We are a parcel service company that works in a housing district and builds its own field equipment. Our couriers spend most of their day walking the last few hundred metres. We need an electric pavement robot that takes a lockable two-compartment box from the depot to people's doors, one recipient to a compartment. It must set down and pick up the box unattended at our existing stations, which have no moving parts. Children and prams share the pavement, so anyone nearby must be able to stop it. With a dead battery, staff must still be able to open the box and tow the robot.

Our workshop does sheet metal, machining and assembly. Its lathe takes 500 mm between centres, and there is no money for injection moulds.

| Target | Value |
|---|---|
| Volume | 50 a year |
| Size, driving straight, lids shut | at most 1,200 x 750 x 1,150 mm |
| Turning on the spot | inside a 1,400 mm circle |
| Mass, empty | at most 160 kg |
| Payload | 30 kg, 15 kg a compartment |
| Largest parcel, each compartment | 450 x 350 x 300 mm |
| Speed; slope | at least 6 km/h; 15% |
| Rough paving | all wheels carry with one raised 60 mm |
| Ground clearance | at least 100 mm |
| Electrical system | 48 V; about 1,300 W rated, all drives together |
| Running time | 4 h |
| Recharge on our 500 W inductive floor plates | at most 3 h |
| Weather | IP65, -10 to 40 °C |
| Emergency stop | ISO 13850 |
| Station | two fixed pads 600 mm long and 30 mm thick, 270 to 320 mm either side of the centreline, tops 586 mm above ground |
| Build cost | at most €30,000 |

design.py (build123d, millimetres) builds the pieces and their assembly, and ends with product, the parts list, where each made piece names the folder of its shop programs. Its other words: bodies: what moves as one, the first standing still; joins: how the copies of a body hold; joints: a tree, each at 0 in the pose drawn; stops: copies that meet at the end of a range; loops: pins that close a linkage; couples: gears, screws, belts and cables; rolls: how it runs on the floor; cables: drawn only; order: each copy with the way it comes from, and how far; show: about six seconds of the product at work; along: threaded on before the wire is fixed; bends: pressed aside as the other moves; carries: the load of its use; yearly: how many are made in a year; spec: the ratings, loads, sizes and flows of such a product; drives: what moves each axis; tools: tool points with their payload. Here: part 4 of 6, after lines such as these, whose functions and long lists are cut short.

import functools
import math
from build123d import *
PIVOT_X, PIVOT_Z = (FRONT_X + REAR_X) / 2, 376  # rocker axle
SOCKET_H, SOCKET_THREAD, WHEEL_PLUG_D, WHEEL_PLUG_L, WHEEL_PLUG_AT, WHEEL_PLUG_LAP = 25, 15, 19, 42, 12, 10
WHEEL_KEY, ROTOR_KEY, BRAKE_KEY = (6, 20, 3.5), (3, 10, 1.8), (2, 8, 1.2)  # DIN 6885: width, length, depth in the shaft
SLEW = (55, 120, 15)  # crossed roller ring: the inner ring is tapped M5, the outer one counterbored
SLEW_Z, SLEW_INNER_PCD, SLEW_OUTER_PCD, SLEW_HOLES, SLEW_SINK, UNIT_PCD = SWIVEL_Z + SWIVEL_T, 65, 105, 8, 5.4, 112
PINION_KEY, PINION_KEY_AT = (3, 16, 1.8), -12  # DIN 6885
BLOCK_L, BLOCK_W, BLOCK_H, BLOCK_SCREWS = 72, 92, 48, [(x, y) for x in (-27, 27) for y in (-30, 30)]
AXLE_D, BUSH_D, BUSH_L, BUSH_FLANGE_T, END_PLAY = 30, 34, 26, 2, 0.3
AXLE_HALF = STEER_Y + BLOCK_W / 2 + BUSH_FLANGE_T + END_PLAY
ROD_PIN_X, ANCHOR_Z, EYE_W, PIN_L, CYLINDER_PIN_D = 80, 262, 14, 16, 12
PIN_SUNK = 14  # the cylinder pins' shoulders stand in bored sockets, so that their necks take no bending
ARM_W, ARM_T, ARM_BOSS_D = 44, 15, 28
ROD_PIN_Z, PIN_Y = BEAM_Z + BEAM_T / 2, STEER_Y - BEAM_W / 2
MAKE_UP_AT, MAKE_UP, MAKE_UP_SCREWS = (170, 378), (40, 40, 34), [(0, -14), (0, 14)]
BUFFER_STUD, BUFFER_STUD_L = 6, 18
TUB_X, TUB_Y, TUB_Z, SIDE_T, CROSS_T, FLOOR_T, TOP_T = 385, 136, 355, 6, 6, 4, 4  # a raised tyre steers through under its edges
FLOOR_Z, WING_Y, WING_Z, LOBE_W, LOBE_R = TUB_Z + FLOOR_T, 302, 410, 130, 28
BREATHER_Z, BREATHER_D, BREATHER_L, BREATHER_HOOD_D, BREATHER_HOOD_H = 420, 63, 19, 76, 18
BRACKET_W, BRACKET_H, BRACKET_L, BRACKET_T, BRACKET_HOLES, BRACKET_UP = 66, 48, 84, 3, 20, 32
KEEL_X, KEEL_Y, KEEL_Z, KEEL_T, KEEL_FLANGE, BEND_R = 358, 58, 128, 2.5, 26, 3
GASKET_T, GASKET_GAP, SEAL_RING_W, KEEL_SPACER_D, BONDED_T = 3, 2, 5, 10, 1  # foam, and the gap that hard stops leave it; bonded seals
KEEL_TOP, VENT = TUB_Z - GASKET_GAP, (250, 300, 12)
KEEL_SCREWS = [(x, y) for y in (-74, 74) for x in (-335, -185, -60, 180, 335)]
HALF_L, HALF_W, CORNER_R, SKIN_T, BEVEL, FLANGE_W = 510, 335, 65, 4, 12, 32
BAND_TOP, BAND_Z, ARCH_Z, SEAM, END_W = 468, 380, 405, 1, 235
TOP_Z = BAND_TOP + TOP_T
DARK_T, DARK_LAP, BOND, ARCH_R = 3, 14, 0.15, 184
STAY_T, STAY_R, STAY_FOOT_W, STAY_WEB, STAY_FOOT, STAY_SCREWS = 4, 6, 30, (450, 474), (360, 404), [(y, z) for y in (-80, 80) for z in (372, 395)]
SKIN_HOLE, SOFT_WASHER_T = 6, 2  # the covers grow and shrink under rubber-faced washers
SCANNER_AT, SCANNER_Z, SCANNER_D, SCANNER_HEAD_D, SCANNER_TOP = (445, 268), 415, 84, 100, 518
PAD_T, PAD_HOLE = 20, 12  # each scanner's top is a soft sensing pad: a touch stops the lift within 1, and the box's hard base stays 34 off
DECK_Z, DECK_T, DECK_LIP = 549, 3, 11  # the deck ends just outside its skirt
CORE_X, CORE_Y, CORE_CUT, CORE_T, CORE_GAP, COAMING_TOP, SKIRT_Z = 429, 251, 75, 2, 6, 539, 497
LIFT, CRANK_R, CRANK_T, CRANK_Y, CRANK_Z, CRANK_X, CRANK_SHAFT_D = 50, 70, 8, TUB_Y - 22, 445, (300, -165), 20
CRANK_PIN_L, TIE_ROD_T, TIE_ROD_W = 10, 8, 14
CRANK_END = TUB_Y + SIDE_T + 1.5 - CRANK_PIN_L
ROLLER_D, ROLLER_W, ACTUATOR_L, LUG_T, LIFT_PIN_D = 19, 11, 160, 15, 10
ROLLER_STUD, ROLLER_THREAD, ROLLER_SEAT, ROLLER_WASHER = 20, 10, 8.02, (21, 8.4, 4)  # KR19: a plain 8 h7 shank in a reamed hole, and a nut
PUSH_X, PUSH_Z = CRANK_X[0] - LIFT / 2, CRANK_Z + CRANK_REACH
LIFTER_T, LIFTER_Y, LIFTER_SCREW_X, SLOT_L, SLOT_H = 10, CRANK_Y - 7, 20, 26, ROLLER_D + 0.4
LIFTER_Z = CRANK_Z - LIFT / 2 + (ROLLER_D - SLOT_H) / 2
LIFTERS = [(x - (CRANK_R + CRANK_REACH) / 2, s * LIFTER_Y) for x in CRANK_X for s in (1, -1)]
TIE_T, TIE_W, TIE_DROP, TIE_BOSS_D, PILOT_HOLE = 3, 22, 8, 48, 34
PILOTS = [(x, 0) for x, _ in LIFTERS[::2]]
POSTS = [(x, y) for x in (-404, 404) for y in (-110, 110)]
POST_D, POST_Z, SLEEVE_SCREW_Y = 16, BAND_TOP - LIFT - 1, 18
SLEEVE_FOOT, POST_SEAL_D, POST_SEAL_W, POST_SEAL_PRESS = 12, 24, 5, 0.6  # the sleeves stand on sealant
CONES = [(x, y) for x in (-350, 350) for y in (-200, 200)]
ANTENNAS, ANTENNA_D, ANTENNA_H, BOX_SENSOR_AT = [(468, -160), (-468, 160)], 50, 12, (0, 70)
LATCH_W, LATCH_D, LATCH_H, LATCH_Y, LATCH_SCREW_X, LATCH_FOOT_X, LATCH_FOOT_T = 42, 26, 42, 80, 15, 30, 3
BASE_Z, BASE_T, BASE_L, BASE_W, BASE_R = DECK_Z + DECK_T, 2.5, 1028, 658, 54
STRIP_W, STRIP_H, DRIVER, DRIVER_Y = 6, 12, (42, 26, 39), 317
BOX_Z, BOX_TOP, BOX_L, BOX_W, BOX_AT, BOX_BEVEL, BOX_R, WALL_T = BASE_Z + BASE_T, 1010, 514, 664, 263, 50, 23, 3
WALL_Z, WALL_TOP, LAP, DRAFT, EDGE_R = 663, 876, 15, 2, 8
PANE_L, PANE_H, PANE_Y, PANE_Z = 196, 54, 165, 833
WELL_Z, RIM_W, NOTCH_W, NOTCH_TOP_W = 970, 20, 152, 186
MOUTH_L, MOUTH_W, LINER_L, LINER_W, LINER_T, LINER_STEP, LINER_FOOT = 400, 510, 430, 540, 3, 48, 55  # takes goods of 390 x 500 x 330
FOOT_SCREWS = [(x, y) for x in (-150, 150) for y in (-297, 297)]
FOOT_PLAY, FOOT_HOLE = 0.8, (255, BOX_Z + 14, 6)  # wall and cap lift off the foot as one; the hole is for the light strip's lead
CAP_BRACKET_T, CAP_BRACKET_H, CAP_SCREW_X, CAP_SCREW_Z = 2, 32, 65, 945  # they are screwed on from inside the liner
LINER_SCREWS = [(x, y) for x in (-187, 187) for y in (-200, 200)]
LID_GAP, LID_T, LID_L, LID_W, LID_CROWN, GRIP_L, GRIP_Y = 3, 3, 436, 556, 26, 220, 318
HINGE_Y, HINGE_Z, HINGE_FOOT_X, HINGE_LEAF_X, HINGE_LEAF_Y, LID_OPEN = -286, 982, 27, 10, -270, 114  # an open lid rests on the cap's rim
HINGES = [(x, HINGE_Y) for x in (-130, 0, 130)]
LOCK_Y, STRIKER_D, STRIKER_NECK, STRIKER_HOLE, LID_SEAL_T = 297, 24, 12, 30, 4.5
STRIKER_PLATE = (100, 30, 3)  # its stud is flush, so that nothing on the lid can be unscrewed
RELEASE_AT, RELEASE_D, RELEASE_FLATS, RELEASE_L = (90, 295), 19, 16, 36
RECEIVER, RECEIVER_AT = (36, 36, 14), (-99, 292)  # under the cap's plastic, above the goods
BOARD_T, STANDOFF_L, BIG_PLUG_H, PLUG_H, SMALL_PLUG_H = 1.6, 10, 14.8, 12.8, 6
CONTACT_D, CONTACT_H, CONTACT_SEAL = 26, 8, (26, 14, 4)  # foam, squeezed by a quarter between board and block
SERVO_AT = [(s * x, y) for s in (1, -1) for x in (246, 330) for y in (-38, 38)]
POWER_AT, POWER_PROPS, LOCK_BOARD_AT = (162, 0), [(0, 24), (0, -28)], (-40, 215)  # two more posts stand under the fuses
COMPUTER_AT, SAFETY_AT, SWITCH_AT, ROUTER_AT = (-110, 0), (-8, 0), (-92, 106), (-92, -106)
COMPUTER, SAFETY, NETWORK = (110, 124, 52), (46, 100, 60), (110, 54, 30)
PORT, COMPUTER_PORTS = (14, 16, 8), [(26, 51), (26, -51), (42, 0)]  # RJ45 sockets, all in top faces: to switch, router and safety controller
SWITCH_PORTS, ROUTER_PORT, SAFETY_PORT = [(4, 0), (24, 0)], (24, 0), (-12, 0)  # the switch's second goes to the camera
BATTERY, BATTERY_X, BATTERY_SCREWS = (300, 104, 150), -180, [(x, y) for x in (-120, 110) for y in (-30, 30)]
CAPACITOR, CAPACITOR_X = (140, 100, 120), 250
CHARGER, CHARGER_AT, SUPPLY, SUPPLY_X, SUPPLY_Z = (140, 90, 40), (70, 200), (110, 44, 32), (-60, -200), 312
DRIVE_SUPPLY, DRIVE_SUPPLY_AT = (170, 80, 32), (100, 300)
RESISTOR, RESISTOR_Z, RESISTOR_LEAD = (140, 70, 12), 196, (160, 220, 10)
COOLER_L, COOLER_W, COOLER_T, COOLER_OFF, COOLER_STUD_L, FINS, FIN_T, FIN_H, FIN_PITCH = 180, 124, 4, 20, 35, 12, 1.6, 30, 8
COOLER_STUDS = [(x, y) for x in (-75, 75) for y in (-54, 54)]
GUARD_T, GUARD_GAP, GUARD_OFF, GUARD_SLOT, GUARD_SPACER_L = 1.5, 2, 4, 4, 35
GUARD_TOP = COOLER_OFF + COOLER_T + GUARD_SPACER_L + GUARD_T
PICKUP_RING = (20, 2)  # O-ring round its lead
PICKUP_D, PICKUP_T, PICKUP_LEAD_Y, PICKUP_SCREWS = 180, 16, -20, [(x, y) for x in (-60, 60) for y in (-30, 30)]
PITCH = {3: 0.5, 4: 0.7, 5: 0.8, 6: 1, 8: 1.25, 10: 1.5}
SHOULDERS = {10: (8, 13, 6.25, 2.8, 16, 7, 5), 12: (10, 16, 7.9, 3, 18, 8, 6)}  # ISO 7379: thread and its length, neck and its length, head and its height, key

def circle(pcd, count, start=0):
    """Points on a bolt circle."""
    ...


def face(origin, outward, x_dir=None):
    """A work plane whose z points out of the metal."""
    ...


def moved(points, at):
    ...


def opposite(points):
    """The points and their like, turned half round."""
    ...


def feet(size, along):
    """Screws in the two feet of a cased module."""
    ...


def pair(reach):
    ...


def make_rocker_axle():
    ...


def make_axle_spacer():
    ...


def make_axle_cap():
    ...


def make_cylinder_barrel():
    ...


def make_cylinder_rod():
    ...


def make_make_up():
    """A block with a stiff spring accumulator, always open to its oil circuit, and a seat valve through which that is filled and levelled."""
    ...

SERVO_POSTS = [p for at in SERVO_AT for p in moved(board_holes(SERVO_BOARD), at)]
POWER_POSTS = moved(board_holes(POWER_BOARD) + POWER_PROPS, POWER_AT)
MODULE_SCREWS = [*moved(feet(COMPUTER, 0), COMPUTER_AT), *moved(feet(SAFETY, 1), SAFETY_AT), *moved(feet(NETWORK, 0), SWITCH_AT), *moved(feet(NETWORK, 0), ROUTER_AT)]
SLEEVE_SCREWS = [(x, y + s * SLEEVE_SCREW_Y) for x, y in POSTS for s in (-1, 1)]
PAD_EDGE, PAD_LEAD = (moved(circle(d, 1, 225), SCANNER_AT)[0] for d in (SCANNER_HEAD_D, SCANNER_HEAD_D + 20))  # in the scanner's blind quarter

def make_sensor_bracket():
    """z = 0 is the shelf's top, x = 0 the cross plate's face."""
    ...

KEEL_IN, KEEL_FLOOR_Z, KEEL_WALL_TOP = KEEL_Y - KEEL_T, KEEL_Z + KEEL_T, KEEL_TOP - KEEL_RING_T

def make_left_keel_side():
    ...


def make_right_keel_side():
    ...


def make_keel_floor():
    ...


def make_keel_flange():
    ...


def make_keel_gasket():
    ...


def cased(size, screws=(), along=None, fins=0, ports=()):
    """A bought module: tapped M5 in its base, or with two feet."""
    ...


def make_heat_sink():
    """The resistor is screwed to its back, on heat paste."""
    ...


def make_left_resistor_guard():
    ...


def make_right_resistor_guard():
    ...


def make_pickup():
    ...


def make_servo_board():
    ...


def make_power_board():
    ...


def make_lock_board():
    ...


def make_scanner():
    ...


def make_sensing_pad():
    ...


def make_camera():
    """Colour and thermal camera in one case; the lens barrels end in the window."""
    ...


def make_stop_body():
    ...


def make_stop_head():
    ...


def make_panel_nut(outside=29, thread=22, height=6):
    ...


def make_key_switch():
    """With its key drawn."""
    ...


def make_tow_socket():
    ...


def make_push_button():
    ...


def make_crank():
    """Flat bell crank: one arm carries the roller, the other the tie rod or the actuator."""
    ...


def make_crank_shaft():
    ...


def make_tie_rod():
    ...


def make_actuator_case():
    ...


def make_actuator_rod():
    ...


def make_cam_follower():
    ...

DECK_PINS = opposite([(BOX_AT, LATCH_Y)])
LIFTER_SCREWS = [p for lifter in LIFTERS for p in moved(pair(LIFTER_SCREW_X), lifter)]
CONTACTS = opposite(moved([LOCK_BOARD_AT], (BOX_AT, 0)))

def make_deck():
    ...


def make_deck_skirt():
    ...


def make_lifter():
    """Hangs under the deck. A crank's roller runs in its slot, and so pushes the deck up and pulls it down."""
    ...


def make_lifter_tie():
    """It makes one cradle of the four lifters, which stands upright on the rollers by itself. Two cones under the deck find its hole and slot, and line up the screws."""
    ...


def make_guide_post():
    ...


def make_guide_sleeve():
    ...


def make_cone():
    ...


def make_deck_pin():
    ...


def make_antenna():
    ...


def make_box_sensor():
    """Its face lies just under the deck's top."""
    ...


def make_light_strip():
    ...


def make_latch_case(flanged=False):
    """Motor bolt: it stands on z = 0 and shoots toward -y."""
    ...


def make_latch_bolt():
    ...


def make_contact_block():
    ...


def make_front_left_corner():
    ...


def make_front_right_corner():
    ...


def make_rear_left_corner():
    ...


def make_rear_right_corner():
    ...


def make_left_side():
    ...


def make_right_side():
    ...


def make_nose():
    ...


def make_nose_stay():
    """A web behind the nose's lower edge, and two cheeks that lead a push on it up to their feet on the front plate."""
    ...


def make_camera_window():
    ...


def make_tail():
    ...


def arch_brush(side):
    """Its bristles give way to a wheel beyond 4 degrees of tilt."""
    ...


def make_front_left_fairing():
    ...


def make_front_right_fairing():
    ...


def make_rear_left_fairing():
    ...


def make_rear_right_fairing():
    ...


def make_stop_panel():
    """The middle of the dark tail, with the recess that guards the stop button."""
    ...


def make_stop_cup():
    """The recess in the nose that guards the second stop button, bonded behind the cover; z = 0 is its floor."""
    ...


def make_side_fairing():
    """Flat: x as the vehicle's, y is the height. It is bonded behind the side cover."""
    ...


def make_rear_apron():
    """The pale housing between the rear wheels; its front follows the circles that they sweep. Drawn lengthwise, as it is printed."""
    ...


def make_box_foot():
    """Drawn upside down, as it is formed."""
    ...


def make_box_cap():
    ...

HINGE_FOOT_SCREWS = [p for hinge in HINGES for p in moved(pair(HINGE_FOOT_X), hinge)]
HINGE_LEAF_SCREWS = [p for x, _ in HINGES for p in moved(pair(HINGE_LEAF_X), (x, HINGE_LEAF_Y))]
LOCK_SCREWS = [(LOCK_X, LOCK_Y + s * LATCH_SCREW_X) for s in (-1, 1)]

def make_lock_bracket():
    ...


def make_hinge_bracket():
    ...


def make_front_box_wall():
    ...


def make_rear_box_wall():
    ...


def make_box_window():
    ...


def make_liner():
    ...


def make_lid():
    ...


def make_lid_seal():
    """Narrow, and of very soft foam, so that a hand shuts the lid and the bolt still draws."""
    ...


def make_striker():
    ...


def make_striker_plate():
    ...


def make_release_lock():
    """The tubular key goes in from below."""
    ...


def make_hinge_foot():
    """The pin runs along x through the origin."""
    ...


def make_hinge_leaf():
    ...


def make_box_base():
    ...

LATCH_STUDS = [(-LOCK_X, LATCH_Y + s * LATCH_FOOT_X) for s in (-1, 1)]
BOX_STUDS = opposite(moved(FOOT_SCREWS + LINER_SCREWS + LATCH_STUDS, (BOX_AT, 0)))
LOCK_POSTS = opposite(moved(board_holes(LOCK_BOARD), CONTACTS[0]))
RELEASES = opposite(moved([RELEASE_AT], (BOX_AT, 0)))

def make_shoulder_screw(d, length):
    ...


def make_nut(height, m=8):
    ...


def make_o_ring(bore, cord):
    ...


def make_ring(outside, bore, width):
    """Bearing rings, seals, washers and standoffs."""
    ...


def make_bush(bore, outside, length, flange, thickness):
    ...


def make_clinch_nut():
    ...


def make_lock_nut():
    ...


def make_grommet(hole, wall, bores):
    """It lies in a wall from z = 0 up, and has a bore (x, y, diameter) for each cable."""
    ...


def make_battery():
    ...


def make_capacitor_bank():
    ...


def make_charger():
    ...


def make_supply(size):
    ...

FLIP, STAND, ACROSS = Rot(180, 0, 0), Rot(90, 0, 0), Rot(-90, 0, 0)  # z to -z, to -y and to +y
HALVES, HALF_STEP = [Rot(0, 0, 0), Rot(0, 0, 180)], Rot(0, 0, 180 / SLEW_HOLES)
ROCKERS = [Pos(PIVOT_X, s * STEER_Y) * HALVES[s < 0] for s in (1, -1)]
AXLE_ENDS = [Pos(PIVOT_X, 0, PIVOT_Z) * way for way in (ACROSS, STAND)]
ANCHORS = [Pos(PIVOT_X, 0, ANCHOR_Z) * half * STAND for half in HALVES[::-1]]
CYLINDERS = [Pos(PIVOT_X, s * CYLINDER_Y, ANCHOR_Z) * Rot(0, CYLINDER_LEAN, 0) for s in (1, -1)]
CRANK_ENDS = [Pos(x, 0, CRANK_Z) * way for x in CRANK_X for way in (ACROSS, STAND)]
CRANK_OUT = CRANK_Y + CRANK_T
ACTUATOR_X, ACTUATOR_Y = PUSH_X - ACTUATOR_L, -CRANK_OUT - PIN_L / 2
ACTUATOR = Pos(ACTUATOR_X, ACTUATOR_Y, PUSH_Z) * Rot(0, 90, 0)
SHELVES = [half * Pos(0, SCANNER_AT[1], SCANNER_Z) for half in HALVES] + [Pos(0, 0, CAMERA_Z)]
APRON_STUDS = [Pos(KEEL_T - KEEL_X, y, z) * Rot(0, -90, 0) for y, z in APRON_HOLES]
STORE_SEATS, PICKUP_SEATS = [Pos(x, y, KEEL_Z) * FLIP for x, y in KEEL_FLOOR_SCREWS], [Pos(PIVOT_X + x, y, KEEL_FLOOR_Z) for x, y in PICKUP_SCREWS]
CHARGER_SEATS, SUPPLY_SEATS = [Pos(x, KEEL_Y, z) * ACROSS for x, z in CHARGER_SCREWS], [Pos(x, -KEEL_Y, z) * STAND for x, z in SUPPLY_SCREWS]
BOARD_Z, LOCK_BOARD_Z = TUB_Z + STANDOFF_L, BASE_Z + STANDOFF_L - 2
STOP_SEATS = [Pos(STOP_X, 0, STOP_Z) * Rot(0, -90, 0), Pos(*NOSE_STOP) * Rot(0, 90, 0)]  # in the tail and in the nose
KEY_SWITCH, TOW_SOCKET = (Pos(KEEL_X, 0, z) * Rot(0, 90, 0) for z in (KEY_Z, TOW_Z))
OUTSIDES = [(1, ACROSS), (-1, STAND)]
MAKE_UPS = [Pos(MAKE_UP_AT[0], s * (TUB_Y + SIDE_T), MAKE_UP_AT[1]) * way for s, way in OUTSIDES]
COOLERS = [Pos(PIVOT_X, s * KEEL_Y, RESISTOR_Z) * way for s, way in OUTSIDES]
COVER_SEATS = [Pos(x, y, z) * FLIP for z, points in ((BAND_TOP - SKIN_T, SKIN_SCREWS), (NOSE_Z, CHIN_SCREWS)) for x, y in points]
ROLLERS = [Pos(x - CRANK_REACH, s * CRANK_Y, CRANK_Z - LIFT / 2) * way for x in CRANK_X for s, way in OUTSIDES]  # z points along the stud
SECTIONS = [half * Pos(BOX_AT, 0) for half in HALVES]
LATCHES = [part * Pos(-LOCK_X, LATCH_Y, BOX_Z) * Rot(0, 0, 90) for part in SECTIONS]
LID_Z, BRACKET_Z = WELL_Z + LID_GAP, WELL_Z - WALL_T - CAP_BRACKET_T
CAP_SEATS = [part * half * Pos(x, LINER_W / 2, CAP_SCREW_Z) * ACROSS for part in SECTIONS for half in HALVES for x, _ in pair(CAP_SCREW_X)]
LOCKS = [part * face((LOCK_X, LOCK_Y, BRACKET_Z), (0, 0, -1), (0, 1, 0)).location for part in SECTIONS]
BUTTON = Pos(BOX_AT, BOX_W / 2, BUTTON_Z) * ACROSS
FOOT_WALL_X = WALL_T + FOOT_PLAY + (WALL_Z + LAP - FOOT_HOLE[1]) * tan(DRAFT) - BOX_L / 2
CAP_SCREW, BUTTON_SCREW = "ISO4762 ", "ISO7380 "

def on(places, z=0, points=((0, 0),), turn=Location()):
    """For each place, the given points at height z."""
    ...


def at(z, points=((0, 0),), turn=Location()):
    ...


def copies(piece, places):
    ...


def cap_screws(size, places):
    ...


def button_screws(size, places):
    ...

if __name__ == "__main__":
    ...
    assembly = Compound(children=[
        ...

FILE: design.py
        *copies(make_bush(AXLE_D, BUSH_D, BUSH_L, 42, BUSH_FLANGE_T), [rocker * Pos(0, 0, PIVOT_Z) * way * Pos(0, 0, BLOCK_W / 2) for rocker in ROCKERS for way in (ACROSS, STAND)]),  # Rocker bush
        AXLE_ENDS[0] * make_rocker_axle(),  # Rocker axle-1
        *copies(make_axle_spacer(), on(AXLE_ENDS, TUB_Y + SIDE_T + ARM_T)),  # Axle spacer
        *copies(make_axle_cap(), on(AXLE_ENDS, AXLE_HALF)),  # Axle cap
        *cap_screws("M10x20", on(AXLE_ENDS, AXLE_HALF + 5)),  # Axle screw, thread lock
        *copies(make_cylinder_barrel(), CYLINDERS),  # Cylinder barrel
        *copies(make_cylinder_rod(), CYLINDERS),  # Cylinder rod
        *copies(make_shoulder_screw(CYLINDER_PIN_D, PIN_L + PIN_SUNK), on(ANCHORS, PIN_Y - PIN_L - PIN_SUNK)),  # Anchor pin, thread lock
        *copies(make_shoulder_screw(CYLINDER_PIN_D, PIN_L + PIN_SUNK), [Pos(PIVOT_X + ROD_PIN_X, s * (PIN_Y + PIN_SUNK), ROD_PIN_Z) * way * FLIP for s, way in OUTSIDES]),  # Rod pin, thread lock
        *copies(make_make_up(), MAKE_UPS),  # Oil make-up unit
        *cap_screws("M5x40", on(MAKE_UPS, MAKE_UP[2], MAKE_UP_SCREWS)),  # Make-up screw, thread lock

        Pos(0, KEEL_Y) * STAND * make_left_keel_side(),  # Left keel side-1
        Pos(0, -KEEL_IN) * STAND * make_right_keel_side(),  # Right keel side-1
        Location() * make_keel_floor(),  # Keel floor-1
        Pos(0, 0, KEEL_WALL_TOP) * make_keel_flange(),  # Keel flange-1
        Pos(0, 0, KEEL_TOP) * make_keel_gasket(),  # Keel gasket-1

        *copies(make_ring(KEEL_SPACER_D, 5.3, GASKET_GAP), at(KEEL_TOP, KEEL_SCREWS)),  # Keel spacer
        Pos(VENT[0], KEEL_Y, VENT[1]) * STAND * make_grommet(VENT[2], KEEL_T, []),  # Keel vent-1
        *copies(make_ring(10, 5.7, BONDED_T), STORE_SEATS + PICKUP_SEATS + CHARGER_SEATS + SUPPLY_SEATS),  # Bonded seal
        *button_screws("M5x12", at(KEEL_WALL_TOP, KEEL_SCREWS, FLIP)),  # Keel screw, thread lock
        Pos(BATTERY_X, 0, KEEL_FLOOR_Z) * make_battery(),  # Battery-1
        Pos(CAPACITOR_X, 0, KEEL_FLOOR_Z) * make_capacitor_bank(),  # Capacitor bank-1
        *button_screws("M5x10", on(STORE_SEATS, BONDED_T)),  # Store screw, thread lock
        Pos(PIVOT_X, 0, KEEL_Z) * make_pickup(),  # Charging pickup-1
        Pos(PIVOT_X, PICKUP_LEAD_Y, KEEL_Z - 0.375 * PICKUP_RING[1]) * make_o_ring(*PICKUP_RING),  # Pickup O-ring-1
        *button_screws("M5x10", on(PICKUP_SEATS, BONDED_T)),  # Pickup screw, thread lock
        Pos(CHARGER_AT[0], KEEL_IN, CHARGER_AT[1]) * STAND * make_charger(),  # Charge controller-1
        *button_screws("M5x10", on(CHARGER_SEATS, BONDED_T)),  # Charger screw, thread lock
        *copies(make_ring(5, 0, COOLER_STUD_L), on(COOLERS, -KEEL_T, COOLER_STUDS)),  # Sink stud
        *copies(make_ring(8, 5.3, COOLER_OFF), on(COOLERS, 0, COOLER_STUDS)),  # Sink spacer
        *copies(make_heat_sink(), on(COOLERS, COOLER_OFF)),  # Heat sink
        *copies(make_nut(GUARD_SPACER_L, 5), on(COOLERS, COOLER_OFF + COOLER_T, COOLER_STUDS)),  # Guard spacer, thread lock
        COOLERS[0] * make_left_resistor_guard(),  # Left resistor guard-1
        COOLERS[1] * make_right_resistor_guard(),  # Right resistor guard-1
        *button_screws("M5x10", on(COOLERS, GUARD_TOP, COOLER_STUDS)),  # Guard screw, thread lock
        *copies(cased(RESISTOR, along=0), on(COOLERS, COOLER_OFF, turn=FLIP)),  # Brake resistor
        *button_screws("M4x8", on(COOLERS, COOLER_OFF - 4, feet(RESISTOR, 0), FLIP)),  # Resistor screw, thread lock
        *copies(make_grommet(RESISTOR_LEAD[2], KEEL_T, [(0, 0, 5)]), [Pos(RESISTOR_LEAD[0], s * KEEL_IN, RESISTOR_LEAD[1]) * way for s, way in OUTSIDES]),  # Resistor grommet
        Pos(DRIVE_SUPPLY_AT[0], -KEEL_IN, DRIVE_SUPPLY_AT[1]) * ACROSS * make_supply(DRIVE_SUPPLY),  # Drive supply-1
        Pos(SUPPLY_X[0], -KEEL_IN, SUPPLY_Z) * ACROSS * make_supply(SUPPLY),  # Safety supply-1
        Pos(SUPPLY_X[1], -KEEL_IN, SUPPLY_Z) * ACROSS * make_supply(SUPPLY),  # Logic supply-1
        *button_screws("M5x10", on(SUPPLY_SEATS, BONDED_T)),  # Supply screw, thread lock
        KEY_SWITCH * make_key_switch(),  # Main switch-1
        KEY_SWITCH * Pos(0, 0, -KEEL_T) * make_panel_nut(),  # Main switch nut-1
        TOW_SOCKET * make_tow_socket(),  # Towing socket-1
        TOW_SOCKET * Pos(0, 0, -KEEL_T) * make_panel_nut(21, 16, 3),  # Towing socket nut-1
        Rot(0, 0, -90) * make_rear_apron(),  # Rear apron-1
        *copies(make_ring(5, 0, 15), APRON_STUDS),  # Apron stud
        *copies(make_lock_nut(), on(APRON_STUDS, KEEL_T + DARK_T)),  # Apron lock nut

        *copies(make_servo_board(), [Pos(x, y, BOARD_Z) * HALVES[y < 0] for x, y in SERVO_AT]),  # Servo board
        Pos(*POWER_AT, BOARD_Z) * make_power_board(),  # Power board-1
        *cap_screws("M3x8", at(BOARD_Z + BOARD_T, SERVO_POSTS + POWER_POSTS)),  # Board screw, thread lock
        Pos(*COMPUTER_AT, FLOOR_Z) * cased(COMPUTER, along=0, fins=12, ports=COMPUTER_PORTS),  # Navigation computer-1
        Pos(*SAFETY_AT, FLOOR_Z) * cased(SAFETY, along=1, ports=[SAFETY_PORT]),  # Safety controller-1
        Pos(*SWITCH_AT, FLOOR_Z) * cased(NETWORK, along=0, ports=SWITCH_PORTS),  # Ethernet switch-1
        Pos(*ROUTER_AT, FLOOR_Z) * cased(NETWORK, along=0, fins=5, ports=[ROUTER_PORT]),  # Radio router-1
        *button_screws("M4x8", at(FLOOR_Z + 4, MODULE_SCREWS)),  # Module screw, nylon patch
        *copies(make_sensor_bracket(), on(SHELVES, 0, [(TUB_X + CROSS_T, 0)])),  # Sensor bracket
        *button_screws("M5x8", on(SHELVES, BRACKET_UP - BRACKET_T, [(TUB_X + CROSS_T + BRACKET_T, y) for y in (-BRACKET_HOLES, BRACKET_HOLES)], Rot(0, 90, 0))),  # Bracket screw, thread lock
        *copies(make_scanner(), on(SHELVES[:2], 0, [(SCANNER_AT[0], 0)])),  # Laser scanner
        *copies(make_sensing_pad(), at(SCANNER_TOP, opposite([SCANNER_AT]))),  # Sensing pad
        *copies(make_grommet(PAD_HOLE, TOP_T, [(0, 0, 3)]), at(BAND_TOP, opposite([PAD_LEAD]))),  # Pad grommet
        *copies(make_antenna(), at(TOP_Z, ANTENNAS)),  # Antenna
        *copies(make_panel_nut(18, 12, 4), at(BAND_TOP, ANTENNAS)),  # Antenna nut
        SHELVES[2] * Pos(SCANNER_AT[0], 0) * make_camera(),  # Camera module-1
        *button_screws("M5x10", on(SHELVES, -BRACKET_T, [(SCANNER_AT[0], y) for y in (-BRACKET_HOLES, BRACKET_HOLES)], FLIP)),  # Sensor screw, thread lock
        *copies(make_stop_body(), STOP_SEATS),  # Emergency stop body
        *copies(make_stop_head(), STOP_SEATS),  # Emergency stop head
        *copies(make_panel_nut(), on(STOP_SEATS, -DARK_T)),  # Emergency stop nut

        *copies(make_crank_shaft(), CRANK_ENDS[::2]),  # Crank shaft
        *copies(make_crank(), [Pos(x, y, CRANK_Z) * STAND for x in CRANK_X for y in (CRANK_OUT, -CRANK_Y)]),  # Crank
        *copies(make_bush(10, 12, 7, 18, 1), on(CRANK_ENDS, TUB_Y + SIDE_T)),  # Crank bush
        *copies(make_shoulder_screw(LIFT_PIN_D, CRANK_PIN_L), on(CRANK_ENDS, CRANK_END)),  # Crank pin, thread lock
        *copies(make_cam_follower(), on(ROLLERS, turn=FLIP)),  # Cam follower
        *copies(make_ring(*ROLLER_WASHER), on(ROLLERS, CRANK_T)),  # Follower washer
        *copies(make_nut(6.8), on(ROLLERS, CRANK_T + ROLLER_WASHER[2])),  # Follower nut, thread lock
        Pos(sum(CRANK_X) / 2 - LIFT / 2, CRANK_OUT + 1, PUSH_Z) * ACROSS * make_tie_rod(),  # Tie rod-1
        *copies(make_shoulder_screw(LIFT_PIN_D, CRANK_PIN_L), at(PUSH_Z, [(x - LIFT / 2, CRANK_OUT) for x in CRANK_X], ACROSS)),  # Tie rod pin
        ACTUATOR * make_actuator_case(),  # Lift actuator-1
        ACTUATOR * make_actuator_rod(),  # Lift actuator rod-1
        *copies(make_shoulder_screw(LIFT_PIN_D, PIN_L), [Pos(ACTUATOR_X, ACTUATOR_Y - PIN_L / 2, PUSH_Z) * ACROSS, Pos(PUSH_X, -CRANK_OUT, PUSH_Z) * STAND]),  # Actuator pin, thread lock
        *copies(make_nut(4), [*at(PUSH_Z, [(x - LIFT / 2, CRANK_Y) for x in CRANK_X], STAND), Pos(PUSH_X, -CRANK_Y, PUSH_Z) * ACROSS]),  # Pin nut
        *copies(make_guide_sleeve(), at(TOP_Z, POSTS)),  # Guide sleeve
        *copies(make_ring(POST_SEAL_D + POST_SEAL_PRESS, POST_D - POST_SEAL_PRESS, POST_SEAL_W), at(TOP_Z, POSTS)),  # Post seal
        *button_screws("M4x16", at(TOP_Z + SLEEVE_FOOT, SLEEVE_SCREWS)),  # Sleeve screw, nylon patch
        Pos(0, 0, DECK_Z) * make_deck(),  # Deck-1
        *copies(make_deck_skirt(), on(HALVES, SKIRT_Z)),  # Deck skirt
        *copies(make_lifter(), at(LIFTER_Z, moved(LIFTERS, (0, LIFTER_T / 2)), STAND)),  # Lifter
        Pos(0, 0, DECK_Z - TIE_DROP) * make_lifter_tie(),  # Lifter tie-1
        *button_screws("M5x12", at(DECK_Z - TIE_DROP + TIE_T, LIFTERS)),  # Lifter tie screw, thread lock
        *button_screws("M5x16", at(BASE_Z, LIFTER_SCREWS)),  # Lifter screw, thread lock
        *copies(make_guide_post(), at(POST_Z, POSTS)),  # Guide post
        *button_screws("M8x16", at(BASE_Z, POSTS)),  # Post screw, thread lock
        *copies(make_ring(24, 8.4, 2), at(POST_Z - 2, POSTS)),  # Stop washer
        *button_screws("M8x16", at(POST_Z - 2, POSTS, FLIP)),  # Stop screw, thread lock
        *copies(make_cone(), at(BASE_Z, CONES) + at(DECK_Z, PILOTS, FLIP)),  # Locating cone
        *button_screws("M6x16", at(DECK_Z, CONES, FLIP) + at(BASE_Z, PILOTS)),  # Cone screw, nylon patch
        *copies(make_contact_block(), at(DECK_Z, CONTACTS)),  # Contact block
        *copies(make_deck_pin(), at(BASE_Z, DECK_PINS)),  # Deck pin
        *button_screws("M6x12", at(DECK_Z, DECK_PINS, FLIP)),  # Deck pin screw, thread lock
        Pos(*BOX_SENSOR_AT, DECK_Z) * make_box_sensor(),  # Box sensor-1

        Location() * make_left_side(),  # Left side cover-1
        Location() * make_right_side(),  # Right side cover-1
        Location() * make_front_left_corner(),  # Front left corner cover-1
        Location() * make_front_right_corner(),  # Front right corner cover-1
        Location() * make_rear_left_corner(),  # Rear left corner cover-1
        Location() * make_rear_right_corner(),  # Rear right corner cover-1
        Location() * make_nose(),  # Nose cover-1
        Location() * make_nose_stay(),  # Nose stay-1
        *button_screws("M5x10", [Pos(TUB_X + CROSS_T + STAY_T, y, z) * Rot(0, 90, 0) for y, z in STAY_SCREWS]),  # Stay screw, thread lock
        Location() * make_camera_window(),  # Camera window-1
        STOP_SEATS[1] * make_stop_cup(),  # Stop cup-1
        Location() * make_tail(),  # Tail cover-1
        *copies(make_ring(11, 4.3, SOFT_WASHER_T), COVER_SEATS),  # Cover washer
        *button_screws("M4x10", on(COVER_SEATS, SOFT_WASHER_T)),  # Cover screw, nylon patch
        Location() * make_stop_panel(),  # Stop panel-1
        *copies(make_side_fairing(), [Pos(0, y) * STAND for y in (HALF_W - SKIN_T - BOND, SKIN_T + BOND + DARK_T - HALF_W)]),  # Side fairing
        Location() * make_front_left_fairing(),  # Front left fairing-1
        Location() * make_front_right_fairing(),  # Front right fairing-1
        Location() * arch_brush(1),  # Left arch brush-1
        Location() * arch_brush(-1),  # Right arch brush-1
        Location() * make_rear_left_fairing(),  # Rear left fairing-1
        Location() * make_rear_right_fairing(),  # Rear right fairing-1

        Pos(0, 0, BASE_Z) * make_box_base(),  # Box base-1
        Pos(0, 0, BOX_Z - STRIP_H) * make_light_strip(),  # Light strip-1
        *copies(cased(DRIVER), on(HALVES, BOX_Z, [(0, DRIVER_Y)])),  # Strip driver
        *copies(make_ring(4.2, 3, STANDOFF_L - 2), at(BASE_Z, LOCK_POSTS)),  # Box standoff
        *copies(make_lock_board(), on(SECTIONS, LOCK_BOARD_Z, [LOCK_BOARD_AT])),  # Lock board
        *cap_screws("M3x8", at(LOCK_BOARD_Z + BOARD_T, LOCK_POSTS)),  # Lock board screw, thread lock
        *copies(make_ring(*CONTACT_SEAL), at(LOCK_BOARD_Z, CONTACTS, FLIP)),  # Contact seal
        *copies(make_latch_case(flanged=True), LATCHES),  # Box latch
        *copies(make_latch_bolt(), LATCHES),  # Box latch bolt
        *copies(make_lock_nut(), on(SECTIONS, BOX_Z + LATCH_FOOT_T, LATCH_STUDS)),  # Latch lock nut
        *copies(make_release_lock(), at(BASE_Z, RELEASES)),  # Release lock
        *copies(make_panel_nut(RELEASE_D + 6, RELEASE_D, 3), at(BOX_Z, RELEASES, FLIP)),  # Release lock nut
        *copies(make_box_foot(), on(SECTIONS, WALL_Z + LAP, turn=FLIP)),  # Box foot
        *copies(make_grommet(FOOT_HOLE[2], WALL_T, [(0, 0, 3)]), on(SECTIONS, FOOT_HOLE[1], [(FOOT_WALL_X, FOOT_HOLE[0])], Rot(0, 90, 0))),  # Foot grommet
        *copies(make_ring(5, 0, 15), at(BASE_Z, BOX_STUDS)),  # Box stud
        *copies(make_lock_nut(), on(SECTIONS, BOX_Z + WALL_T, FOOT_SCREWS)),  # Foot lock nut
        *copies(make_liner(), on(SECTIONS, BOX_Z)),  # Liner
        *copies(make_lock_nut(), on(SECTIONS, BOX_Z + LINER_T, LINER_SCREWS)),  # Liner lock nut
        SECTIONS[0] * make_front_box_wall(),  # Front box wall-1
        SECTIONS[1] * make_rear_box_wall(),  # Rear box wall-1
        *copies(make_box_window(), [part * face((BOX_L / 2 - WALL_T - BOND, y, PANE_Z), (-1, 0, 0)).location for part in SECTIONS for y in (-PANE_Y, PANE_Y)]),  # Box window
        BUTTON * make_push_button(),  # Push button-1
        BUTTON * Pos(0, 0, -WALL_T) * make_panel_nut(),  # Push button nut-1
        *copies(make_box_cap(), on(SECTIONS, WALL_TOP - LAP)),  # Box cap
        *copies(make_lid_seal(), on(SECTIONS, WELL_Z)),  # Lid seal
        *copies(cased(RECEIVER), on(SECTIONS, WELL_Z - WALL_T, [RECEIVER_AT], FLIP)),  # Satellite receiver
        *copies(make_lock_bracket(), SECTIONS),  # Lock bracket
        *copies(make_hinge_bracket(), on(SECTIONS, turn=HALVES[1])),  # Hinge bracket
        *copies(make_clinch_nut(), on(CAP_SEATS, CAP_BRACKET_T)),  # Bracket clinch nut
        *button_screws("M5x10", on(CAP_SEATS, -LINER_T, turn=FLIP)),  # Liner screw, nylon patch
        *copies(make_latch_case(), LOCKS),  # Lid lock
        *copies(make_latch_bolt(), LOCKS),  # Lid lock bolt
        *button_screws("M4x12", on(SECTIONS, WELL_Z, LOCK_SCREWS)),  # Lock screw, nylon patch
        *copies(make_hinge_foot(), on(SECTIONS, HINGE_Z, HINGES)),  # Hinge foot
        *button_screws("M4x12", on(SECTIONS, BRACKET_Z, HINGE_FOOT_SCREWS, FLIP)),  # Hinge foot screw, nylon patch
        *copies(make_hinge_leaf(), on(SECTIONS, HINGE_Z, HINGES)),  # Hinge leaf
        *button_screws("M4x8", on(SECTIONS, LID_Z, HINGE_LEAF_SCREWS, FLIP)),  # Hinge leaf screw, nylon patch
        *copies(make_lid(), on(SECTIONS, LID_Z)),  # Lid
        *copies(make_striker(), on(SECTIONS, LID_Z, [(0, LOCK_Y)], FLIP)),  # Striker
        *copies(make_striker_plate(), on(SECTIONS, LID_Z + LID_T, [(0, LOCK_Y)])),  # Striker plate
        *copies(make_ring(5, 0, 15), on(SECTIONS, LID_Z + LID_T + STRIKER_PLATE[2], [(0, LOCK_Y)], FLIP)),  # Striker stud
    ])


# ================================================================ Product
PALE, DARK, BLACK = "#e2e2de paint", "#4a4d50 paint", "#161618 paint"
PALE_ASA, DARK_ASA, ANODISED = "#ecece8 plastic", "#4a4d50 plastic", "#2a2b2e aluminium"
ALU, SHEET, TOUGH, STEEL = "aluminium 6061-T6", "aluminium 5052-H32", "alloy steel 42CrMo4", "mild steel S235"
NAMES = ["front left", "rear left", "front right", "rear right"]
SIDES, ENDS = ["left", "right"], ["front", "rear"]
X, Y, Z, BACK, RIGHT, BELOW = [1, 0, 0], [0, 1, 0], [0, 0, 1], [-1, 0, 0], [0, -1, 0], [0, 0, -1]


def made(name, material, finish, **more):
    return {name: {"folder": name.lower().replace(" ", "_"), "material": material, "finish": finish, **more}}


def bought(name, what, material, finish, grams, **more):
    return {name: {"bought": what, "material": material, "finish": finish, "grams": grams, **more}}


def standard(what, *names):
    """Button heads are stainless; cap screws are 12.9 in zinc flake. Thread lock would crack the plastics, whose screws have a nylon patch."""
    finish = {CAP_SCREW: {"finish": "zinc flake steel"}, BUTTON_SCREW: {"finish": "stainless steel"}}.get(what[:8], {})
    return {name: {"bought": what, **finish} for name in names}


def threads(m, points, z0, z1, male=False, pitch=None):
    return [{"male": male, "d": m, "pitch": pitch or PITCH[m], "from": [x, y, z0], "to": [x, y, z1]} for x, y in points]


def shoulder(name, d, length, stainless=False):
    m, thread, _, neck_l = SHOULDERS[d][:4]
    grams = round(d * d * (0.14 + 0.0062 * length), 1)
    grade, material, finish = ("stainless A4-70", "stainless steel 316", "stainless steel") if stainless else ("12.9", "alloy steel 12.9", "blackened steel")
    return bought(name, f"shoulder screw {d} x {length}, M{m}, ISO 7379, {grade}", material, finish, grams, threads=threads(m, [(0, 0)], -neck_l, -thread, True))


def key(name, size):
    return bought(name, f"parallel key DIN6885 A {size[0]} x {size[0]} x {size[1]}, steel C45", "steel C45", "steel", round(0.0073 * size[0] ** 2 * size[1], 1))


def some(name, count=1, k=0):
    """The k-th lot of count copies."""
    return [f"{name}-{k * count + n + 1}" for n in range(count)]


def lot(k, *pieces):
    """The k-th lot of each piece, given as a name or as (name, count)."""
    return [copy for piece in pieces for copy in some(*((piece, 1) if isinstance(piece, str) else piece), k)]


def put(names, way=None, travel=40, **more):
    return {"put": names, **({"from": way, "travel": travel} if way else {}), **more}


def group(name, steps, way, travel, **more):
    return [{"group": name, "steps": steps}, put(["@" + name], way, travel, **more)]


def point(place, x=0, y=0, z=0):
    return [round(v, 2) for v in (place * Pos(x, y, z)).position]


def heading(place, x=0, y=0, z=1):
    return [round(v, 4) for v in (place * Pos(x, y, z)).position - place.position]


GEARBOX = "planetary gearbox 25:1, 96 mm, two stages, 60 N m, keyed hollow shafts H7"
MOTOR = "frameless torque motor 70 x 10, bore 40, 0.75 N m, 48 V 235 W, Hall sensors"
BRAKE = "spring-applied brake for holding and emergency stops of 800 J, 1.5 N m, 24 V 9 W, 56 mm, keyed disc for an 8 mm shaft"
ENCODER = "magnetic motor encoder 30 x 10, 12 bit, SSI, 5 V, bore 8"
GEARMOTOR = "brushless planetary gear motor 42 mm, 48 V 80 W, 35:1, 7.5 N m, keyed shaft, Hall sensors, IP65"
SLIP_RING = "slip ring 40 mm, 3 x 30 A and 12 x 2 A, IP65, with O-ring 37 x 2"
ANGLE = "absolute ring encoder 54 x 44, 17 bit, SSI, 5 V, with O-ring 5 x 1.5 on its lead's outlet"
HYBRID = "keyed hybrid motor connector M15, 3 x 15 A (30 A for 10 s) and 12 x 3 A, IP67: angled swivelling socket with M12 stud, and cable plug"
SLEW_RING = "bolted crossed roller bearing 55 x 120 x 15, static 29.5 kN"
WHEEL_BALLS = "deep groove ball bearing 6006-2RS, 30 x 55 x 13"
CYLINDER = "hydraulic cylinder 25/12 x 50, double acting, 160 bar, leak-free piston seals for holding loads, spherical eyes for 12 mm pins, G1/8"
LINEAR = "linear actuator 24 V, 1000 N, 12 mm/s, stroke 50, self-locking, end switches and potentiometer"
BOLT = "motor bolt: geared linear actuator 24 V 6 W, 30 N, 25 mm/s, with return spring, release lever and position sensor, 11 mm throw"
HINGE = "torque hinge 70 x 30, 1.5 N m, tapped M4"
RELEASE = "cable release lock 19 x 36 for a tubular key, three held positions, with two Bowden cables of 12 mm pull"
E_STOP = "sealed one-piece emergency stop button for a 22 mm hole, red 40 mm mushroom, 2 NC"
PUSH = "panel push button 22 mm, momentary, 34 mm bezel, 2 A"
KEY = "sealed one-piece panel key switch 22 mm, 2 positions, maintained, 1 NO, 10 A"
TOW = "sealed panel socket with cap for a 16 mm hole, 3 pins, 24 V 4 A"
FILTER = "hooded breather vent M63 with pleated PTFE filter, 400 litres a minute at 0.25 kPa, IP65"
BRUSH = "strip brush with a flexible back, nylon bristles 35 high, cut to 480"
PUCK = "flat roof antenna 50 x 12 for mobile radio and satellites, sealed, M12 stud"
SENSOR_THREADS = threads(5, [(0, -BRACKET_HOLES), (0, BRACKET_HOLES)], 0, 10)
SUPPLY_THREADS, DRIVE_THREADS = (threads(5, pair(size[0] / 2 - 15), 0, 10) for size in (SUPPLY, DRIVE_SUPPLY))
LATCH_THREADS = threads(4, pair(LATCH_SCREW_X), 0, 8)

PIECES = {
    **made("Side plate", SHEET, BLACK), **made("Front plate", SHEET, BLACK), **made("Rear plate", SHEET, BLACK), **made("Floor", SHEET, BLACK), **made("Top plate", SHEET, BLACK),
    **made("Coaming", SHEET, BLACK), **made("Anchor arm", ALU, BLACK), **made("Actuator lug", ALU, BLACK),
    **made("Rim", SHEET, DARK), **made("Clamp ring", SHEET, BLACK), **made("Wheel cover", "ASA", "#d4d6d8 plastic"), **made("Wheel inset", "ASA", DARK_ASA),
    **made("Wheel hub", TOUGH, "zinc steel"), **made("Bearing spacer", STEEL, "blackened steel"), **made("Hub housing", ALU, ANODISED), **made("Carrier leg", ALU, ANODISED),
    **made("Motor housing", ALU, ANODISED), **made("Rotor shaft", "stainless steel 303", "stainless steel"), **made("End shield", STEEL, "zinc steel"), **made("Drive cover", ALU, ANODISED),
    **made("Swivel flange", ALU, ANODISED), **made("Steering gear", TOUGH, "blackened steel"), **made("Steering pinion", TOUGH, "blackened steel"), **made("Steering housing", ALU, ANODISED),
    **made("Rocker beam", ALU, ANODISED), **made("Pivot block", ALU, ANODISED), **made("Rocker axle", "stainless steel 303", "stainless steel"),
    **made("Axle spacer", ALU, ANODISED), **made("Axle cap", "stainless steel 303", "stainless steel"),
    **made("Left keel side", SHEET, DARK), **made("Right keel side", SHEET, DARK), **made("Keel floor", SHEET, DARK), **made("Keel flange", SHEET, DARK), **made("Keel gasket", "foam", "black foam"),
    **made("Heat sink", "aluminium 6063-T6", ANODISED), **made("Left resistor guard", SHEET, BLACK), **made("Right resistor guard", SHEET, BLACK), **made("Nose stay", SHEET, BLACK),
    **made("Rear apron", "ASA", PALE, inside=DARK_ASA), **made("Sensor bracket", SHEET, BLACK), **made("Motor hood", "ASA", "black plastic"), **made("Hood gasket", "foam", "black foam"),
    **made("Servo board", "FR4", "green plastic"), **made("Power board", "FR4", "green plastic"), **made("Lock board", "FR4", "green plastic"),
    **made("Crank shaft", STEEL, "zinc steel"), **made("Crank", STEEL, "zinc steel"), **made("Tie rod", STEEL, "zinc steel"), **made("Guide sleeve", "acetal (POM)", "black plastic"),
    **made("Deck", SHEET, BLACK), **made("Deck skirt", SHEET, BLACK), **made("Lifter", ALU, ANODISED), **made("Lifter tie", SHEET, "aluminium"), **made("Guide post", "stainless steel 303", "stainless steel"),
    **made("Locating cone", "acetal (POM)", "black plastic"), **made("Deck pin", "stainless steel 303", "stainless steel"),
    **made("Left side cover", "ASA", PALE), **made("Right side cover", "ASA", PALE), **made("Nose cover", "ASA", PALE), **made("Tail cover", "ASA", PALE),
    **made("Front left corner cover", "ASA", PALE), **made("Front right corner cover", "ASA", PALE), **made("Rear left corner cover", "ASA", PALE), **made("Rear right corner cover", "ASA", PALE),
    **made("Camera window", "acrylic", "#4a4540 plastic"), **made("Stop panel", "ASA", DARK), **made("Stop cup", "ASA", DARK), **made("Side fairing", "ASA", DARK),
    **made("Front left fairing", "ASA", DARK), **made("Front right fairing", "ASA", DARK), **made("Rear left fairing", "ASA", DARK), **made("Rear right fairing", "ASA", DARK),
    **made("Box base", SHEET, BLACK), **made("Box foot", "ASA", DARK_ASA), **made("Liner", "HDPE", "grey plastic"), **made("Front box wall", "ASA", PALE_ASA), **made("Rear box wall", "ASA", PALE_ASA),
    **made("Box window", "acrylic", "#301a18 plastic"), **made("Box cap", "ASA", DARK_ASA), **made("Lid", "ASA", DARK_ASA), **made("Lid seal", "foam", "black foam"),
    **made("Striker", "stainless steel 303", "stainless steel"), **made("Striker plate", SHEET, DARK), **made("Lock bracket", SHEET, "aluminium"), **made("Hinge bracket", SHEET, "aluminium"),

    **bought("Tyre", "foam-filled rubber tyre 340 x 90, for a two-piece 250 rim", "rubber", "#1d1d1f rubber", 2000),
    **bought("Gearbox housing", GEARBOX, "aluminium", ANODISED, 700), **bought("Gearbox output", GEARBOX, "steel", "steel", 330), **bought("Gearbox input", GEARBOX, "steel", "steel", 70),
    **bought("Wheel motor stator", MOTOR, "electrical steel and copper", "copper", 195), **bought("Wheel motor rotor", MOTOR, "steel and magnets", "steel", 72),
    **bought("Brake body", BRAKE, "steel", "zinc steel", 305), **bought("Brake disc", BRAKE, "steel and friction lining", "dark grey plastic", 25),
    **bought("Motor encoder", ENCODER, "PBT", "black plastic", 9), **bought("Encoder magnet", ENCODER, "steel and magnet", "steel", 5),
    **bought("Wheel bearing inner ring", WHEEL_BALLS, "bearing steel", "steel", 48), **bought("Wheel bearing outer ring", WHEEL_BALLS, "bearing steel", "steel", 68),
    **standard("BEARING 6001", "Motor bearing inner ring", "Motor bearing outer ring"),
    **bought("Wave washer", "wave spring washer for bearing 6001, 27.6 x 23 x 0.3, 40 N", "spring steel", "bright steel", 0.4, flexible=True),
    **bought("Shaft circlip", "shaft circlip DIN 471 30 x 1.5, groove 28.6 x 1.6", "spring steel", "blackened spring steel", 3.2),
    **bought("Bore circlip", "bore circlip DIN 472 55 x 2, groove 58 x 2.15", "spring steel", "blackened spring steel", 8.3),
    **bought("Shaft seal", "rotary shaft seal 40 x 55 x 7, type A, nbr", "rubber NBR", "black rubber", 14), **bought("V-ring", "V-ring seal V-120L, for shafts of 115 to 125, nbr", "rubber NBR", "black rubber", 17),
    **key("Wheel key", WHEEL_KEY), **key("Rotor key", ROTOR_KEY), **key("Brake key", BRAKE_KEY), **key("Pinion key", PINION_KEY),
    **bought("Steering bearing inner ring", SLEW_RING, "bearing steel", "steel", 369, threads=threads(5, circle(SLEW_INNER_PCD, SLEW_HOLES), SLEW[2], 0)),
    **bought("Steering bearing outer ring", SLEW_RING, "bearing steel", "steel", 631),
    **bought("Steering encoder ring", ANGLE, "steel and magnet", "steel", 10), **bought("Steering encoder head", ANGLE, "FR4", "black plastic", 5),
    **bought("Encoder O-ring", ANGLE, "rubber NBR", "black rubber", 0.05), **bought("Slip ring O-ring", SLIP_RING, "rubber NBR", "black rubber", 0.5),
    **bought("Steering motor", GEARMOTOR, "steel", "black paint", 690), **bought("Steering motor shaft", GEARMOTOR, "steel", "steel", 20),
    **bought("Slip ring stator", SLIP_RING, "aluminium", "aluminium", 130), **bought("Slip ring rotor", SLIP_RING, "brass and plastic", "black plastic", 85),

    **bought("Drive socket", HYBRID, "zinc, nickel plated", "nickel", 38, threads=[
        *threads(12, [(0, 0)], 0, -8, True, 1.5), {"male": True, "d": SOCKET_THREAD, "pitch": 1, "from": [WHEEL_PLUG_AT - 2, 0, SOCKET_H], "to": [WHEEL_PLUG_AT + WHEEL_PLUG_LAP, 0, SOCKET_H]}]),
    **bought("Drive plug", HYBRID, "zinc, nickel plated", "nickel", 28, threads=threads(SOCKET_THREAD, [(0, 0)], 0, WHEEL_PLUG_LAP, False, 1)),
    **bought("Cable clip", "rubber-lined stainless cable clip for 7 mm, 12 wide, M5", "stainless steel", "stainless steel", 5.5),
    **bought("Rocker bush", "flanged plain bush 30 x 34 x 26, flange 42, plastic", "plastic", "grey plastic", 9),
    **bought("Beam pin", "slotted spring pin ISO 8752 6 x 30, heavy duty, stainless", "stainless spring steel", "stainless steel", 4),
    **bought("Crank bush", "flanged plain bush 10 x 12 x 7, flange 18, plastic", "plastic", "grey plastic", 0.6),
    **bought("Cylinder barrel", CYLINDER, "steel", "black paint", 440), **bought("Cylinder rod", CYLINDER, "steel", "chrome", 170),
    **bought("Oil make-up unit", "hydraulic disc-spring accumulator 3 cm3, 10 to 160 bar, in a block with a leak-free filling and levelling valve", "aluminium and steel", "aluminium", 330),
    **bought("Buffer", "rubber stop buffer 25 x 8 M6, 55 Shore A, one stud 18 mm with thread lock", "rubber", "black rubber", 15, threads=threads(BUFFER_STUD, [(0, 0)], 0, -BUFFER_STUD_L, True)),
    **shoulder("Anchor pin, thread lock", CYLINDER_PIN_D, PIN_L + PIN_SUNK, True), **shoulder("Rod pin, thread lock", CYLINDER_PIN_D, PIN_L + PIN_SUNK, True),
    **shoulder("Actuator pin, thread lock", LIFT_PIN_D, PIN_L), **shoulder("Crank pin, thread lock", LIFT_PIN_D, CRANK_PIN_L), **shoulder("Tie rod pin", LIFT_PIN_D, CRANK_PIN_L),
    **bought("Cam follower", "cam follower KR19, 19 x 11, sealed, stud 8 h7 x 20 with 10 mm of M8", "bearing steel", "steel", 29, threads=threads(8, [(0, 0)], ROLLER_THREAD - ROLLER_STUD, -ROLLER_STUD, True)),
    **bought("Follower washer", "heavy washer DIN 7349 M8, 21 x 4, zinc steel", "zinc steel", "zinc steel", 9.2),
    **bought("Lift actuator", LINEAR, "aluminium", "aluminium", 820), **bought("Lift actuator rod", LINEAR, "stainless steel", "stainless steel", 130),
    **bought("Stop washer", "large or penny washer ISO7093 M8, 24 x 2, zinc steel", "zinc steel", "zinc steel", 6.2),
    **bought("Battery", "lithium-ion battery pack 48 V 25 Ah 1200 Wh in a hard case, with protection, thermistor, isolating contactor for a remote switch, 60 A fuse and two outlets with 10 A electronic fuses", "aluminium and cells", "dark blue paint", 8200, threads=threads(5, BATTERY_SCREWS, 0, 10)),
    **bought("Capacitor bank", "double-layer capacitor module 64 V 15 F, with balancing and 60 A fuse", "aluminium and cells", "aluminium", 1900, threads=threads(5, pair(CAPACITOR[0] / 2 - 15), 0, 10)),
    **bought("Charging pickup", "inductive charging pickup 180 mm, 500 W", "copper, ferrite and resin", "black plastic", 1200, threads=threads(5, PICKUP_SCREWS, 0, -10)),
    **bought("Charge controller", "charge controller and rectifier 48 V 10 A", "aluminium", "aluminium", 650, threads=threads(5, pair(CHARGER[0] / 2 - 15), 0, 10)),
    **bought("Drive supply", "supply module 48 V 40 A, 60 A peak, with two safety contactors, precharge, brake chopper at 56 V, and a switched store port that limits its charging current and discharges it",
             "aluminium", "aluminium", 620, threads=DRIVE_THREADS),
    **bought("Brake resistor", "flat aluminium-cased brake resistor 10 ohm, 300 W on a heat sink, IP65, with thermal switch", "aluminium", "aluminium", 260),
    **bought("Sink spacer", "stainless round spacer 5.3 x 8 x 20, plain", "stainless steel", "stainless steel", 4.5),
    **bought("Guard spacer, thread lock", "stainless hexagon spacer M5 x 35, 8 across flats, tapped through", "stainless steel", "stainless steel", 9.8, threads=threads(5, [(0, 0)], 0, GUARD_SPACER_L)),
    **bought("Resistor grommet", "sealing grommet 10 x 5, 2.5 mm wall", "silicone", "black rubber", 0.5),
    **bought("Main switch", KEY, "zinc and pa6", "black plastic", 56, threads=threads(22, [(0, 0)], -13, -0.5, True, 1.5)),
    **bought("Main switch nut", KEY, "pa6", "grey plastic", 4, threads=threads(22, [(0, 0)], -6, 0, False, 1.5)),
    **bought("Towing socket", TOW, "brass, nickel plated", "nickel", 20, threads=threads(16, [(0, 0)], -14.5, 0, True, 1.5)),
    **bought("Towing socket nut", TOW, "brass, nickel plated", "nickel", 3, threads=threads(16, [(0, 0)], -3, 0, False, 1.5)),
    **bought("Safety supply", "DC converter 48 V to 24 V, 10 A", "aluminium", "aluminium", 280, threads=SUPPLY_THREADS),
    **bought("Logic supply", "DC converter 48 V to 12 V, 12 A", "aluminium", "aluminium", 280, threads=SUPPLY_THREADS),
    **bought("Navigation computer", "fanless computer 12 V 25 W, with inertial unit and two isolated CAN ports", "aluminium", "dark grey paint", 750),
    **bought("Safety controller", "two-channel safety controller 24 V 5 W, with speed monitor and delayed relay outputs of 6 A", "PC", "yellow plastic", 240),
    **bought("Ethernet switch", "Ethernet switch 24 V 10 W, 8 ports, with power over Ethernet", "aluminium", "dark blue paint", 200),
    **bought("Radio router", "mobile radio router 12 V 5 W, with satellite receiver", "aluminium", "aluminium", 200),
    **bought("Antenna", PUCK, "ASA and brass", "black plastic", 50, threads=threads(12, [(0, 0)], -11.5, 0, True, 1)), **bought("Antenna nut", PUCK, "brass", "nickel", 4, threads=threads(12, [(0, 0)], -4, 0, False, 1)),
    **bought("Box sensor", "inductive proximity switch 12 mm, flush, factor 1, range 4 mm on all metals, 24 V PNP, sealed, with flange", "PBT and brass", "black plastic", 14),
    **bought("Laser scanner", "outdoor safety laser scanner 270 degrees, 24 V 7 W", "aluminium and PC", "#101012 plastic", 800, threads=SENSOR_THREADS),
    **bought("Sensing pad", "pressure-sensitive safety bumper 100 x 20 to ISO 13856-3, trips at 20 N, skinned foam, self-adhesive, two wires", "foam", "#101012 rubber", 45),
    **bought("Pad grommet", "sealing grommet 12 x 3, 4 mm wall", "rubber EPDM", "black rubber", 1),
    **bought("Satellite receiver", "sealed satellite receiver with patch antenna, CAN, 24 V 1 W", "PC and ceramic", "black plastic", 30),
    **bought("Camera module", "colour and thermal camera module 6 W, powered over Ethernet", "aluminium", "black paint", 420, threads=SENSOR_THREADS),
    **bought("Emergency stop body", E_STOP, "pa6", "black plastic", 42, threads=threads(22, [(0, 0)], -13, -0.5, True, 1.5)), **bought("Emergency stop head", E_STOP, "pa6", "red plastic", 14),
    **bought("Emergency stop nut", E_STOP, "pa6", "grey plastic", 4, threads=threads(22, [(0, 0)], -6, 0, False, 1.5)),
    **bought("Push button", PUSH, "stainless steel", "dark grey paint", 40, threads=threads(22, [(0, 0)], -13, -0.5, True, 1.5)),
    **bought("Push button nut", PUSH, "pa6", "grey plastic", 4, threads=threads(22, [(0, 0)], -6, 0, False, 1.5)),
    **bought("Light strip", "LED strip in silicone, white and red, 24 V 16 W, 3.3 m ring in two halves", "silicone", "#fffdf2 plastic", 420),
    **bought("Strip driver", "potted LED strip driver 24 V 10 W", "PBT and resin", "black plastic", 55),
    **bought("Deck seal", "wiper lip profile 4.6 x 31, slip-coated EPDM, 2.6 m ring", "rubber EPDM", "black rubber", 165),
    **bought("Side grommet", "split sealing cable grommet for a 28 mm hole, six cables, 6 mm wall", "rubber EPDM", "black rubber", 6),
    **bought("Feed grommet", "split sealing cable grommet for a 28 mm hole, five cables, 4 mm wall", "rubber EPDM", "black rubber", 4),
    **bought("Hose grommet", "sealing grommet 14 x 9, 4 mm wall", "rubber EPDM", "black rubber", 1), **bought("Foot grommet", "sealing grommet 6 x 3, 3 mm wall", "rubber EPDM", "black rubber", 0.2),
    **bought("Keel vent", "snap-in membrane vent for a 12 mm hole, 2.5 mm wall", "rubber EPDM and membrane", "black rubber", 1),
    **bought("Breather", FILTER, "pa6 and PTFE", "black plastic", 65, threads=threads(BREATHER_D, [(0, 0)], 1 - BREATHER_L, 0, True, 1.5)),
    **bought("Breather nut", FILTER, "pa6", "black plastic", 9, threads=threads(BREATHER_D, [(0, 0)], -6, 0, False, 1.5)),
    **bought("Drain valve", "snap-in one-way drain for a 10 mm hole, 4 mm wall", "rubber EPDM", "black rubber", 0.8),
    **bought("Post seal", "rod wiper seal 16 x 24 x 5, low friction, nbr", "rubber NBR", "black rubber", 1.5),
    **bought("Keel spacer", "spacer washer 5.3 x 10 x 2, aluminium", "aluminium", "aluminium", 0.3),
    **bought("Bonded seal", "bonded seal washer M5, 5.7 x 10 x 1, nitrile", "stainless steel and NBR", "stainless steel", 0.4),
    **bought("Cover washer", "sealing washer 4.3 x 11 x 2, faced with EPDM", "stainless steel", "stainless steel", 0.8),
    **bought("Left arch brush", BRUSH, "pa6", DARK_ASA, 22, flexible=True), **bought("Right arch brush", BRUSH, "pa6", DARK_ASA, 22, flexible=True),
    **bought("Contact block", "sealed spring contact block, 4 gilded pins with 3 mm of travel, 3 A", "PBT and brass", "black plastic", 14),
    **bought("Contact seal", "self-adhesive ring of soft closed-cell foam, 14 x 26 x 4", "foam", "black foam", 0.2),
    **bought("Box latch", BOLT + ", flanged", "zinc", "black paint", 140), **bought("Box latch bolt", BOLT + ", flanged", "stainless steel", "stainless steel", 8),
    **bought("Lid lock", BOLT, "zinc", "black paint", 130, threads=LATCH_THREADS), **bought("Lid lock bolt", BOLT, "stainless steel", "stainless steel", 8),
    **bought("Release lock", RELEASE, "zinc", "chrome", 75, threads=threads(RELEASE_D, [(0, 0)], 0, RELEASE_L, True, 1)),
    **bought("Release lock nut", RELEASE, "zinc steel", "zinc steel", 4, threads=threads(RELEASE_D, [(0, 0)], -3, 0, False, 1)),
    **bought("Hinge foot", HINGE, "zinc", "black paint", 50, threads=threads(4, pair(HINGE_FOOT_X), WELL_Z - HINGE_Z, WELL_Z - HINGE_Z + 8)),
    **bought("Hinge leaf", HINGE, "zinc", "black paint", 45, threads=threads(4, moved(pair(HINGE_LEAF_X), (0, HINGE_LEAF_Y - HINGE_Y)), LID_Z + LID_T - HINGE_Z, LID_Z + LID_T - HINGE_Z + 6)),
    **standard("CLINCH M5", "Clinch nut", "Bracket clinch nut"), **standard("STANDOFF M3x10", "Standoff", "Cover standoff"), **standard("STANDOFF M3x8", "Box standoff"), **standard("GLAND M12", "Sensor gland"), **standard("ISO4026 M5x5", "Set screw, thread lock"),
    **standard("ORING 20x2", "Pickup O-ring"), **standard("STUD M5x35", "Sink stud"), **standard("ISO4035 M8", "Pin nut"), **standard("ISO4032 M8", "Follower nut, thread lock"),
    **standard(CAP_SCREW + "M3x8", "Encoder screw, thread lock", "Board screw, thread lock", "Lock board screw, thread lock"), **standard(CAP_SCREW + "M3x12", "Slip ring screw, thread lock"), **standard(CAP_SCREW + "M3x35", "Brake screw, thread lock"),
    **standard(CAP_SCREW + "M5x12", "Gear screw, thread lock"), **standard(CAP_SCREW + "M5x16", "Steering motor screw, thread lock", "Flange screw, thread lock"),
    **standard(CAP_SCREW + "M5x20", "Ring screw, thread lock"), **standard(CAP_SCREW + "M5x40", "Make-up screw, thread lock"), **standard(CAP_SCREW + "M5x100", "Tie screw, thread lock"),
    **standard(CAP_SCREW + "M6x20", "Hub housing screw, thread lock", "Leg screw, thread lock"), **standard(CAP_SCREW + "M6x25", "Unit screw, thread lock"),
    **standard(CAP_SCREW + "M8x25", "Pivot block screw, thread lock"), **standard(CAP_SCREW + "M10x20", "Axle screw, thread lock"),
    **standard(BUTTON_SCREW + "M3x8", "Wheel cover screw, nylon patch"), **standard(BUTTON_SCREW + "M4x8", "Module screw, nylon patch", "Hood screw, nylon patch", "Hinge leaf screw, nylon patch", "Clamp ring screw, nylon patch", "Resistor screw, thread lock"),
    **standard(BUTTON_SCREW + "M4x10", "Cover screw, nylon patch"), **standard(BUTTON_SCREW + "M4x16", "Sleeve screw, nylon patch"), **standard(BUTTON_SCREW + "M4x12", "Lock screw, nylon patch", "Hinge foot screw, nylon patch"),
